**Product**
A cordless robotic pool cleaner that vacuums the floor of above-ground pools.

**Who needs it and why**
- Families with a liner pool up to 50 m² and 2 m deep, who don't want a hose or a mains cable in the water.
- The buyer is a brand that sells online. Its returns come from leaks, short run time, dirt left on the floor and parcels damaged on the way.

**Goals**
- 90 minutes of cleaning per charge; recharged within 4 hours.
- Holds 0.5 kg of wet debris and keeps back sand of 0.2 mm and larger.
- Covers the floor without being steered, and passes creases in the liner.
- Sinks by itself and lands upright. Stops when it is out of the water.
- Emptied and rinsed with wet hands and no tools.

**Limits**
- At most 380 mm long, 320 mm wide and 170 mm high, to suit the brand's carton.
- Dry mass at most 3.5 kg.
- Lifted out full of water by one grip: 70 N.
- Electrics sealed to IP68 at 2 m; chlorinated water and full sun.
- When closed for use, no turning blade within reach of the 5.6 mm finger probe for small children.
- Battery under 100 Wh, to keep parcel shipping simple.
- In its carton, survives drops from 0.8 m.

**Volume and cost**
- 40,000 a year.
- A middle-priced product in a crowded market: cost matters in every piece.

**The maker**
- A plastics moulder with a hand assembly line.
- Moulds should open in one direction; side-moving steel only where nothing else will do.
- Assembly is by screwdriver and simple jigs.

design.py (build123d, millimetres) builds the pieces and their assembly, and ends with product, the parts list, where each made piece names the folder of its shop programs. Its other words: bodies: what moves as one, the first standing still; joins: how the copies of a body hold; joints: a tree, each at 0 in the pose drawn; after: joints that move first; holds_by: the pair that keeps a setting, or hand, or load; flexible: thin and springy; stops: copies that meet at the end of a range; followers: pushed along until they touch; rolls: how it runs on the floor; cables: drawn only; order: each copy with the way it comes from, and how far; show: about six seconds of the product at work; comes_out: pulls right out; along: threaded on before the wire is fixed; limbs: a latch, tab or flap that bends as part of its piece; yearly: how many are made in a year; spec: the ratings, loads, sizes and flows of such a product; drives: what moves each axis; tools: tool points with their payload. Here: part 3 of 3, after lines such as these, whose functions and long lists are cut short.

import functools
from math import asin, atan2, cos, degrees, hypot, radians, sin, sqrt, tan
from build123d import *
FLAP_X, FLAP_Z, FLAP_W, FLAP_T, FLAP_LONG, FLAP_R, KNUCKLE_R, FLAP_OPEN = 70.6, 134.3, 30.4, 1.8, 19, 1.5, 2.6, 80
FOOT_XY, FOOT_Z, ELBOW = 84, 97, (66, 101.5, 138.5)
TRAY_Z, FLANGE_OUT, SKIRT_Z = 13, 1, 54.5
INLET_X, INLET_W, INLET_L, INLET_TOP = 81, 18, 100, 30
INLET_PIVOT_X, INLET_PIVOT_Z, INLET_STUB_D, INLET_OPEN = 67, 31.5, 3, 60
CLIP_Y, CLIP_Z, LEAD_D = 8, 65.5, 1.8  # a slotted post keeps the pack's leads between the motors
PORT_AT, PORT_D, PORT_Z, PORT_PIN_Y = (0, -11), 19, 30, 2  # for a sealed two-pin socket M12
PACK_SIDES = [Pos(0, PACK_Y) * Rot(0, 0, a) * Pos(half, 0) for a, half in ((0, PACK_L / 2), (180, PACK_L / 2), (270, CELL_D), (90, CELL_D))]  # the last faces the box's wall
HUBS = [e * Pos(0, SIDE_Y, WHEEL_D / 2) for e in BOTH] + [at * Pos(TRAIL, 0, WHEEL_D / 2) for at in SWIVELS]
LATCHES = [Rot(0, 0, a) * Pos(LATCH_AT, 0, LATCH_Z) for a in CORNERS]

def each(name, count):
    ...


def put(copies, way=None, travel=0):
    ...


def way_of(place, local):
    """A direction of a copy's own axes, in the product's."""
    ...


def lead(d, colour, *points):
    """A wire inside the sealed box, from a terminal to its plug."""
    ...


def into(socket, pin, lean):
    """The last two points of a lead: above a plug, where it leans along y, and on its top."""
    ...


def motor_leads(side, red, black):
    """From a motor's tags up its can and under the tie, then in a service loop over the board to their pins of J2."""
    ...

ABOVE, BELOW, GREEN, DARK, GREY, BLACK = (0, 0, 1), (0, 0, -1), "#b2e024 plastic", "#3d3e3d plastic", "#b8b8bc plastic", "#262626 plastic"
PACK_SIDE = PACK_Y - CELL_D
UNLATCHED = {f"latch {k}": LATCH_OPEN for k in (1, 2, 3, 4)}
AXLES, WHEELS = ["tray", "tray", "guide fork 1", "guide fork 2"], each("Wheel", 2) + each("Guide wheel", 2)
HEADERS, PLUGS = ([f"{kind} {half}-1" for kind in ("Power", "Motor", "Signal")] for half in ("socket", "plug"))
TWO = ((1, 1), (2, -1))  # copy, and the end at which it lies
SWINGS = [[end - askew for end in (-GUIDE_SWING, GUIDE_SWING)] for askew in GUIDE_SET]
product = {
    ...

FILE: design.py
    # Rails: VBAT 11.1 V, 2.6 A running and 9 A stalled, from the pack through J1 and the slow 4 A fuse F1; +3V3, 20 mA, from U2; CHG 15 V 1.8 A from the adapter through the socket, J3 and F2.
    # Charging: the step-down charger U4 gives the pack 1.67 A up to 12.6 V. It stops outside the window of the pack's thermistor (J1, pin 2), and U1 stops it above 45 C.
    # Motor 1: MOSFET Q1, J2 pins 3 and 4. Motor 2: MOSFET Q2, J2 pins 1 and 2. They return through the shunts R1 and R2, by which U1 knows a jam or a dry run. There are no brakes or encoders.
    # The water electrodes press on the springs J4 and J5 under the board. The accelerometer U3, which feels the wall, the lamps, the beeper and the start and stop button SW1 are on the board.
    # The leads are soldered to the motors and the socket before these go in. The motors' loops let J2 be plugged with the lid held 70 above the box, and fold into the room over the board.
    "cables": [
        *motor_leads(1, red=(3, [(19, -18.5, 71), (16, -29, 79), (9, -46, 80), (-6, -54, 80), (-17.5, -46, 79), (-19, -34, 76)]),
                     black=(4, [(10.5, -11.5, 70), (10, -22, 78), (5, -42, 80), (-6, -50, 80), (-14, -43.5, 79), (-15, -34, 76)])),
        *motor_leads(-1, red=(2, [(-20.5, -18.5, 71), (-30, -25, 77), (-43, -35, 78), (-44, -50, 77), (-32, -56, 77), (-23.5, -46, 78), (-23, -34, 76)]),
                     black=(1, [(-11, -11.5, 70), (-15, -20, 78), (-27, -27, 81.5), (-39, -35, 81), (-42.5, -46, 80), (-35, -51.5, 79), (-28, -45, 78), (-27, -34, 76)])),
        *[lead(LEAD_D, colour, (0, PACK_SIDE + 3.6, 77 + 2 * k), (0, 18, 73 + 2.7 * k), (0, CLIP_Y, CLIP_Z + 1.1 + 2 * k), (x / 4, -4, 70 + 2.3 * k), (x, -14, 76), (x, -23, 75.5), *into("J1", pin, 0.8))
          for k, (colour, pin, x) in enumerate((("red", 1, -4), ("white", 2, 0), ("black", 3, 4)))],
        *[lead(1.4, colour, (PORT_AT[0], PORT_AT[1] + y, PORT_Z + 18.5), (1.5, PORT_AT[1] + y - 3, 53.5), (7.5 + y / 2, -22 + y / 4, 57), (12 + y / 2, -26 + y / 2, 64), (17 + y / 2, -27 + y / 2, 70), (23.5 + y / 2, -27.5 + y / 2, 69), *into("J3", pin, y / 4))
          for colour, y, pin in (("black", -PORT_PIN_Y, 1), ("red", PORT_PIN_Y, 2))],
    ],
    "order": [
        *[{"group": f"impeller {k}", "steps": [put(f"Impeller ring-{k}"), put(f"Impeller-{k}", ABOVE, 10)]} for k in (1, 2)],
        {"group": "motors", "steps": [
            put("Motor plate-1"), *[put([f"Motor-{k}", f"Motor shaft-{k}"], BELOW, 45) for k in (1, 2)], put(each("Motor screw", 4), ABOVE, 45), put(each("Cable tie", 2), BELOW, 40)]},
        {"group": "lid", "steps": [
            put("Box lid-1"), put(each("Shaft seal", 2), ABOVE, 15), put(each("Shaft seal", 4)[2:], ABOVE, 15), put("@motors", BELOW, 50), put(each("Plate screw", 6), BELOW, 70)]},
        {"group": "board", "steps": [put("Board-1"), put(HEADERS, ABOVE, 10), put(["Switch-1", "Switch button-1"], BELOW, 10), put(each("Contact spring", 2), BELOW, 10)]},
        {"group": "pack", "steps": [put("Battery pack-1"), put("Pack pad-1", ABOVE, 15), *[put(f"Side pad-{k + 1}", way_of(side, (1, 0, 0)), 10) for k, side in enumerate(PACK_SIDES)]]},
        {"group": "port", "steps": [put(["Charge socket-1", "Charge contacts-1"]), put("Port ring-1", ABOVE, 25)]},
        {"group": "drive unit", "steps": [
            put("Box-1"), put(each("Electrode", 2) + ["Light pipe-1"], BELOW, 35), put("@port", BELOW, 40), put("Charge nut-1", ABOVE, 65),
            put("Button boot-1", ABOVE, 75), put("Clamp ring-1", ABOVE, 70), put(each("Clamp screw", 2), ABOVE, 70), put(each("Ballast", 2), ABOVE, 70),
            put(each("Ballast washer", 2), ABOVE, 55), put(each("Ballast screw", 2), ABOVE, 60),
            put("@board", ABOVE, 60), put(each("Board screw", 4), ABOVE, 55), put("@pack", ABOVE, 70),
            put(PLUGS, ABOVE, 45), put("Gasket-1", ABOVE, 10), put("@lid", ABOVE, 70), put(each("Box screw", 12), ABOVE, 15),
            put("@impeller 1", ABOVE, 30), put("@impeller 2", ABOVE, 30), put(each("Impeller screw", 2), ABOVE, 15), put("Port plug-1", BELOW, 15)]},
        {"group": "pod", "steps": [
            put("Pod-1"), *[step for k, s in TWO for step in (put(f"Outlet flap-{k}", (s, 0, 0), 15), put(f"Flap pin-{k}", (0, 1, 0), 45))],
            put("Lid float-1", ABOVE, 12), put("Pod lid-1", ABOVE, 15), put(each("Pod lid screw", 4), BELOW, 40), put("Duct-1", BELOW, 35)]},
        {"group": "top", "steps": [
            put("Shell-1"), put(each("Float", 2), ABOVE, 50), put(each("End cap", 2), ABOVE, 60), put(each("Cap screw", 6), BELOW, 20),
            put(each("Handle", 2), ABOVE, 40), put(each("Handle washer", 4), BELOW, 20), put(each("Handle screw", 4), BELOW, 30),
            put("@pod", ABOVE, 15), put(each("Pod screw", 4), BELOW, 60), put("@drive unit", BELOW, 80), put(each("Unit screw", 4), BELOW, 85)]},
        *[{"group": f"fork {k + 1}", "steps": [put(fork), put(WHEELS[k], BELOW, 35), put(f"Axle-{k + 1}", way_of(HUBS[k], (0, 1, 0)), 30)]}
          for k, fork in enumerate(each("Side fork", 2) + each("Guide fork", 2))],
        {"group": "filter", "steps": [put(["Filter mesh-1"]), put("Filter frame-1", ABOVE, 10), put("Filter lip-1", ABOVE, 10)]},
        put("Tray-1"), *[put(f"@fork {k}", BELOW, 50) for k in (1, 2, 3, 4)], put(each("Scraper", 2) + each("Drain flap", 2), BELOW, 15),
        put(each("Drain screen", 2), ABOVE, 50), put(each("Inlet flap", 2), ABOVE, 40), put("@filter", ABOVE, 15), put("@top", ABOVE, 70),
        *[step for k, at in enumerate(LATCHES) for step in (
            {"put": [f"Latch-{k + 1}"], "path": [[0, 0, 1.5], way_of(at, (20, 0, 0))]}, put(f"Latch pin-{k + 1}", way_of(at, (0, 1, 0)), 45))],
    ],
    "show": [
        {"move": {"impeller 2": 360, "outlet flap 2": FLAP_OPEN, "inlet flap 1": INLET_OPEN, "inlet flap 2": INLET_OPEN}, "seconds": 0.6},
        {"move": {"impeller 2": 2520, "roll": 220}, "seconds": 1.6, "steady": True},
        {"move": {"outlet flap 2": 0, "impeller 1": 360, "outlet flap 1": FLAP_OPEN}, "seconds": 0.6},
        {"move": {"impeller 1": 2520, "roll": 0}, "seconds": 1.6, "steady": True},
        {"move": {"outlet flap 1": 0, "inlet flap 1": 0, "inlet flap 2": 0, **UNLATCHED}, "seconds": 0.6},
        {"move": {"lift top": 110, "guide fork 1": SWINGS[0][1], "guide fork 2": SWINGS[1][0]}, "seconds": 0.9},
        {"move": {"lift top": 0, "guide fork 1": 0, "guide fork 2": 0}, "seconds": 0.7},
        {"move": {name: 0 for name in UNLATCHED}, "seconds": 0.4},
    ],
    "spec": {
        "size": [340, 288, 150],
        "grams": 3000,
        "volts": 11.1, "watts": 29, "ip": 68, "run_hours": 1.5,
        "flows": [{"of": "water", "bar": 0.05, "in": [s * INLET_X, 0, TRAY_Z + 2], "out": [s * (FLAP_X - 3), 0, FLAP_Z - 10], "bore": 4,
                   "open": {f"inlet flap {k}": INLET_OPEN, f"outlet flap {k}": FLAP_OPEN}} for k, s in TWO],
        "loads": [{"on": "Handle-1", "newtons": 70, "way": ABOVE, "at": [0, *ELBOW[1:]]}],  # lifted out full of water
    },
}
